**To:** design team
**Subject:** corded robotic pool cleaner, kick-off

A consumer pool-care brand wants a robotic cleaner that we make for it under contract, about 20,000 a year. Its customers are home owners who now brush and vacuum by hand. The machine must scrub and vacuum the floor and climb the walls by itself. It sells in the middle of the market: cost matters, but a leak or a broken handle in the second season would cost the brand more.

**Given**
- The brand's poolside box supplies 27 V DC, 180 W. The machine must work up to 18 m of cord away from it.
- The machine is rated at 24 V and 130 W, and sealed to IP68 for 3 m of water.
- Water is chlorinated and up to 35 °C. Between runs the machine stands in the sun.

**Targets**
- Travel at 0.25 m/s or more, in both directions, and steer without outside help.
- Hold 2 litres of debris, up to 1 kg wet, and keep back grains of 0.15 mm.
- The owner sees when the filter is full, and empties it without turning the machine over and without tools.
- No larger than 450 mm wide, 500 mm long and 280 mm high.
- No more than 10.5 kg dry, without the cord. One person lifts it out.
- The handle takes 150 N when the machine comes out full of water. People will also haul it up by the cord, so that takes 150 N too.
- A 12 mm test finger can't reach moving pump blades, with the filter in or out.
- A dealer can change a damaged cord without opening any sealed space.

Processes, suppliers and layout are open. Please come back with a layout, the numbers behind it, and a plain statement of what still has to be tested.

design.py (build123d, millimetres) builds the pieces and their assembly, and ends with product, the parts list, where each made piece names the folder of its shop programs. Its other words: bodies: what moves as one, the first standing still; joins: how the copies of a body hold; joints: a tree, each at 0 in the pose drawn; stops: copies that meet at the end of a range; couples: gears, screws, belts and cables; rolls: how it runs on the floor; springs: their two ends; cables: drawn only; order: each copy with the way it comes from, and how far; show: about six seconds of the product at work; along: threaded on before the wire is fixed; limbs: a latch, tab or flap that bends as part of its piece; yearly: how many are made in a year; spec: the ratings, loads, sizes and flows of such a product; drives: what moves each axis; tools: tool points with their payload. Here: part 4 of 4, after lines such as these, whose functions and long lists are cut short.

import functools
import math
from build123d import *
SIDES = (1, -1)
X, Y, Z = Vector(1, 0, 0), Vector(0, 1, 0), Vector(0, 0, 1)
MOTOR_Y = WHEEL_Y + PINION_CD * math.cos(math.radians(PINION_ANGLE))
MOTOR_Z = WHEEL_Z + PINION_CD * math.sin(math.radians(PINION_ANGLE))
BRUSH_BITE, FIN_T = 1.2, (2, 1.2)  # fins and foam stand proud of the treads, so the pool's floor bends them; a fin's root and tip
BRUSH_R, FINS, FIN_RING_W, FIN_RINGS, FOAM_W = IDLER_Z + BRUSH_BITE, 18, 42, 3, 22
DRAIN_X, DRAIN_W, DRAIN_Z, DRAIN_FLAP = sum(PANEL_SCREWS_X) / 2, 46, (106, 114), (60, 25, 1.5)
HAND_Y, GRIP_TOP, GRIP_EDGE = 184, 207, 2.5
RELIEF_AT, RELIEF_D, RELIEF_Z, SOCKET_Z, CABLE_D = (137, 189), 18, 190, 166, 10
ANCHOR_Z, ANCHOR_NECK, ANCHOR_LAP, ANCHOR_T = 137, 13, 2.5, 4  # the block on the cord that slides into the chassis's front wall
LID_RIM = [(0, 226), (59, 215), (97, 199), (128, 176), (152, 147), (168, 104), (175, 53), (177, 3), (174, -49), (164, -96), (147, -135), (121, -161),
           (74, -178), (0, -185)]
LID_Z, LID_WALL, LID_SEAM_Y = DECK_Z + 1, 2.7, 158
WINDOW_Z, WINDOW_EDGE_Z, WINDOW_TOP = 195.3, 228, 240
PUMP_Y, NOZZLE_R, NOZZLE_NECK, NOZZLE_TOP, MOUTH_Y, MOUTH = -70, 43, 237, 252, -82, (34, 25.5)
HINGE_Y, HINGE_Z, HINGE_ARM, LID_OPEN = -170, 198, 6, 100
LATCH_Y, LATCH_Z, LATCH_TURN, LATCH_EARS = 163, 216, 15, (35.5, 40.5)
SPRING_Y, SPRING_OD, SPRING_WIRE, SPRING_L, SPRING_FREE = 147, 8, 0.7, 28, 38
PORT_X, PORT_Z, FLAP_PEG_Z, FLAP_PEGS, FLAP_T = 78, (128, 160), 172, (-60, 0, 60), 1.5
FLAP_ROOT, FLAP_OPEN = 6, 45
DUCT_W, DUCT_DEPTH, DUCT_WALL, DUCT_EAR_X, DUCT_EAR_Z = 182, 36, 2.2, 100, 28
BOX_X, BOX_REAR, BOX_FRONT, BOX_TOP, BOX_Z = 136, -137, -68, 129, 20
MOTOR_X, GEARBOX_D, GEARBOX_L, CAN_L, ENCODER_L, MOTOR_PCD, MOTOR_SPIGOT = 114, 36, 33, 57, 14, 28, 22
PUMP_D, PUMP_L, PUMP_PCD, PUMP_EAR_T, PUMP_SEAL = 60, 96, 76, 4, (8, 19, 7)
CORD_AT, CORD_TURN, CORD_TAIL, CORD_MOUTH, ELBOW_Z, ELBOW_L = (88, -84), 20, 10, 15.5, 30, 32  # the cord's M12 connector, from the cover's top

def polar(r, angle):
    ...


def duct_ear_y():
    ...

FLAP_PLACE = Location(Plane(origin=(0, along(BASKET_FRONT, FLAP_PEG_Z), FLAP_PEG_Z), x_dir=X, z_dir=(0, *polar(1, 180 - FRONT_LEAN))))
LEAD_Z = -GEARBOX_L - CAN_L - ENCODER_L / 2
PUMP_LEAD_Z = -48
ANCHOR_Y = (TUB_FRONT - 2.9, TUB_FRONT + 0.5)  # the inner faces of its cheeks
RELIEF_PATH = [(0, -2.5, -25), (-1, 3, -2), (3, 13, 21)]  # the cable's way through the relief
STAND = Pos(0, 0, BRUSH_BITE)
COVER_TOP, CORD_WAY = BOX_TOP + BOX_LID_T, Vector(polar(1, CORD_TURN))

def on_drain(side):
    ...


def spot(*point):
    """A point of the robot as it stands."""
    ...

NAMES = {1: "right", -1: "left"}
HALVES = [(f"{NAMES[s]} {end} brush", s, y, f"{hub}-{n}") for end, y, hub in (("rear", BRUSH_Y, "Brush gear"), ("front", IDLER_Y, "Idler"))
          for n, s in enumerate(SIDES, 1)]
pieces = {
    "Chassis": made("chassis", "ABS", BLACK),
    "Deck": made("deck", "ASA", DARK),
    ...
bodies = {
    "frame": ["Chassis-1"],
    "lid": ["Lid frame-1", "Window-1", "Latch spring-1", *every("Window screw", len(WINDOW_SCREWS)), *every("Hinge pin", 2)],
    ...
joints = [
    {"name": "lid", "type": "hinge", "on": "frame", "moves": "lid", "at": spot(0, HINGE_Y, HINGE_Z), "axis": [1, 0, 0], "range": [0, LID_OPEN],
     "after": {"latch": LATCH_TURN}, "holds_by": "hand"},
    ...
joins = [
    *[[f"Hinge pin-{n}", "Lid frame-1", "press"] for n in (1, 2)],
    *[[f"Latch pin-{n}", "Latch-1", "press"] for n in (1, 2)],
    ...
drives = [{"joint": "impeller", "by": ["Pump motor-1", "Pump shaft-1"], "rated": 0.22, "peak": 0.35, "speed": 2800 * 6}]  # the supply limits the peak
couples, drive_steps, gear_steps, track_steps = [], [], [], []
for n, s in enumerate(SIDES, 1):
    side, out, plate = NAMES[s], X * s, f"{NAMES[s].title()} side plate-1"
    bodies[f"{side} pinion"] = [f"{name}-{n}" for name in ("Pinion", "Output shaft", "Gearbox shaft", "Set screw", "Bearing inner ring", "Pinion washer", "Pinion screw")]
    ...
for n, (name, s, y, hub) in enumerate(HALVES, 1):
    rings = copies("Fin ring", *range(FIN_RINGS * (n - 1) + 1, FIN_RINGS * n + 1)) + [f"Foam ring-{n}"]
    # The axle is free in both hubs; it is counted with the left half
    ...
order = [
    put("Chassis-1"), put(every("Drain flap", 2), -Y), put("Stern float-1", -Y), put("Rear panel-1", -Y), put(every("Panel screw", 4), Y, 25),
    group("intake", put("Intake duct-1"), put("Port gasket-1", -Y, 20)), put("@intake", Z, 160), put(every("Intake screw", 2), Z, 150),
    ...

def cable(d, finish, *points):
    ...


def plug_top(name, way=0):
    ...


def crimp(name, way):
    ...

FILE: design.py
def drive_lead(side):
    y, z = (c + v for c, v in zip((MOTOR_Y, MOTOR_Z), polar(0.45 * GEARBOX_D + 1, -45)))
    x = side * (MOTOR_X + LEAD_Z)
    return (x, y, z), (0, 1, -1)


SUPPLY_LOOP = [(72, -88, 107, -X), (58, -90, 107, -X), (45, -90, 94, -Z), (58, -90, 81, X), (101, -90, 81, X), (115, -88, 95, (0, 0.3, 1)),
               (104, -82, 108, (-1, 0.4, 0)), (93, -78, 95, -Z)]


def pump_loop(k):
    """A pump lead runs round the front of its motor and, lower down, back again."""
    def on_can(angle, z, way):
        x, y = polar(PUMP_D / 2 + 11.5 + 1.2 * k, angle)
        return (x, PUMP_Y + y, z), (*polar(way, angle + 90), -(way == 0))
    return [on_can(18, 82, 1), on_can(70, 88, 1), on_can(125, 90, 1), on_can(138, 81, 0), on_can(125, 72, -1), on_can(70, 72, -1), on_can(10, 72, -1)]


def check_valve(name, copy, place, reach, thick):
    """The water bends a rubber flap below its fastenings."""
    root = (place * Pos(0, -FLAP_ROOT, thick / 2)).position
    return {"name": name, "of": copy, "box": [[-reach, -60, -1], [reach, -FLAP_ROOT, thick + 1]], "at": list(root), "axis": [-1, 0, 0], "range": [0, FLAP_OPEN]}


relief_in, relief_mid, relief_out = (Vector(*RELIEF_AT, RELIEF_Z) + Vector(p) for p in RELIEF_PATH)
anchor_in, anchor_out = (Vector(RELIEF_AT[0], y + s * ANCHOR_T, ANCHOR_Z) for y, s in zip(ANCHOR_Y, (-1, 1)))
elbow, inlet_tail = Vector(*CORD_AT, COVER_TOP + ELBOW_Z), Vector(*CORD_AT, COVER_TOP - CORD_TAIL)

# Rails: 27 V, 180 W from the poolside supply box (a cabinet of its own) through the floating cord, its M12 connector, J1 and the fuse F1 (7 A);
#   the cord drops 2.3 V at the rated 5.4 A, which leaves the motors their 24 V, and U1 holds them to that by PWM when the load is light;
#   5 V, 50 mA from the step-down converter U2 for the gate driver; 3.3 V, 40 mA from U3 for the controller U1, the gyro U7 and the encoders.
# Pump motor, 3.4 A: Q1 through the gate driver U6, shunt R1 (it also tells when the cleaner is out of the water); red and black leads to J2.
#   U1 starts it softly with the tracks at rest, and holds it to 2.6 A while the tracks start, reverse or stall, so the sum stays under the supply's 6.7 A.
# Right and left gear motor, 1 A, held to 2 A: bridges U4 and U5; each has a six-core lead, two cores for the motor and four for its Hall encoder, to J3 and J4.
# Gyro and tilt sensor U7 are on the board; the leak probe J5 hangs under it, and is wet at 15 ml, before the pump motor or the board. The motors have no brakes.
# There is no fan: the pumped water cools the box, U1 stops the drives if its own sensor reads over 80 C, and the pump motor has its own cut-out.
# Start and stop: the button on the supply box cuts the supply to all drives; the cord's yellow core carries the choice of program to U1.
cables = [
    cable(CABLE_D, "#8f8f8c rubber", (elbow + CORD_WAY * (ELBOW_L - 8), CORD_WAY), (elbow + CORD_WAY * ELBOW_L, CORD_WAY), ((133.2, -61.4, elbow.Z), (*polar(1, 55), 0)),
          ((139, -43, elbow.Z), Y), ((139, 70, ANCHOR_Z), Y), (anchor_in, Y), (anchor_out, Y), (anchor_out + Y * 10, Y),
          (relief_in, (-0.14, 0.17, 1)), (relief_mid, (0.06, 0.33, 0.94)), (relief_out, (0.26, 0.45, 0.85)), ((176, 207, 234), (1, -0.35, -0.05)),
          ((212, 191, 216), (1, -0.45, -0.65)), ((260, 169, 180), (1, -0.5, -0.85)), ((345, 122, 90), (1, -0.55, -1.2)), ((430, 84, CABLE_D / 2 - BRUSH_BITE), (1, -0.4, 0))),
    # Service loops, which lie under the rim: 225 mm for the supply, 235 for the pump, 160 and 190 for the gear motors
    *[cable(2.4, colour, (inlet_tail + Y * 2.5 * k, -Z), *[((x, y + 3 * k, z), way) for x, y, z, way in SUPPLY_LOOP], plug_top("supply", k), crimp("supply", k))
      for k, colour in ((-1, "red plastic"), (0, "black plastic"), (1, "yellow plastic"))],
    *[cable(2.2, colour, ((PUMP_D / 2 + 1.5, PUMP_Y - 1.2 * k, BOX_TOP + PUMP_LEAD_Z), X), *pump_loop(k), plug_top("pump", k / 2), crimp("pump", k / 2))
      for k, colour in ((-1, "black plastic"), (1, "red plastic"))],
    cable(3, "white plastic", drive_lead(1), ((31, -97, 84), (1, 0, -0.25)), ((58, -103, 83), X), ((103, -104, 83), X), ((113, -104, 73), -Z), ((103, -104, 63), -X),
          ((84, -104, 63), -X), plug_top("right")),
    cable(3, "white plastic", drive_lead(-1), ((-31, -97, 84), (-1, 0, -0.25)), ((-55, -102, 83), -X), ((-65, -104, 73), -Z), ((-55, -105, 63), X), ((44, -105, 63), X),
          plug_top("left")),
]

product = {
    "name": "Corded robotic pool cleaner",
    "yearly": 20000,
    "pieces": pieces, "bodies": bodies, "joins": joins, "joints": joints, "couples": couples, "drives": drives, "order": order,
    "tools": [{"on": "Basket frame-1", "at": spot(0, 20, 90), "payload_kg": 1}],  # wet debris
    "stops": [{"joint": "lid", "at": LID_OPEN, "between": ["Lid frame-1", "Deck-1"]},
              {"joint": "latch", "at": 0, "between": ["Latch-1", "Window-1"]}, {"joint": "latch", "at": LATCH_TURN, "between": ["Latch-1", "Window-1"]},
              {"joint": "basket", "at": 0, "between": ["Basket frame-1", "Deck-1"]}],
    "springs": [{"copy": "Latch spring-1", "from": ["lid", spot(0, SPRING_Y, WINDOW_Z + LID_WALL)],
                 "to": ["latch", spot(0, SPRING_Y, WINDOW_Z + LID_WALL + SPRING_L)]}],
    "limbs": [check_valve("inlet flap", "Inlet flap-1", STAND * FLAP_PLACE, PORT_X + 6, FLAP_T),
              *[check_valve(f"{NAMES[s]} drain flap", f"Drain flap-{n}", on_drain(s), DRAIN_FLAP[0], DRAIN_FLAP[2]) for n, s in enumerate(SIDES, 1)]],
    "rolls": {"along": [0, 1, 0], "wheels": [[name, *bodies[name][2:2 + FIN_RINGS]] for name, *_ in HALVES[2:]], "driven_by": "right front brush"},
    "cables": cables,
    "show": [{"move": {"impeller": 360, "inlet flap": FLAP_OPEN}, "seconds": 0.5}, {"move": {"impeller": 2160, "right wheel": 240, "left wheel": 240}, "seconds": 2.5,
        "steady": True},
             {"move": {"inlet flap": 0, "latch": LATCH_TURN}, "seconds": 0.5}, {"move": {"lid": LID_OPEN}, "seconds": 1.2}, {"move": {"basket": 150}, "seconds": 1.2}],
    "spec": {"size": [405, 444, 252], "grams": 9500, "volts": 24, "watts": 130, "ip": 68,
             "loads": [{"on": "Handle-1", "newtons": 150, "way": [0, 1, 0], "at": spot(0, LID_RIM[0][1] - 10, GRIP_TOP)},  # lifted out of the pool, full of water
                       {"on": "Cord anchor-1", "newtons": 150, "way": [0, 1, 0], "at": spot(*anchor_out)}],  # hauled up by its cord
             "flows": [{"of": "water", "bar": 0.05, "in": spot(0, duct_ear_y(), DUCT_EAR_Z), "out": spot(0, MOUTH_Y, NOZZLE_TOP - 4), "open": {"inlet flap": FLAP_OPEN},
                        "bore": 20}]},
}
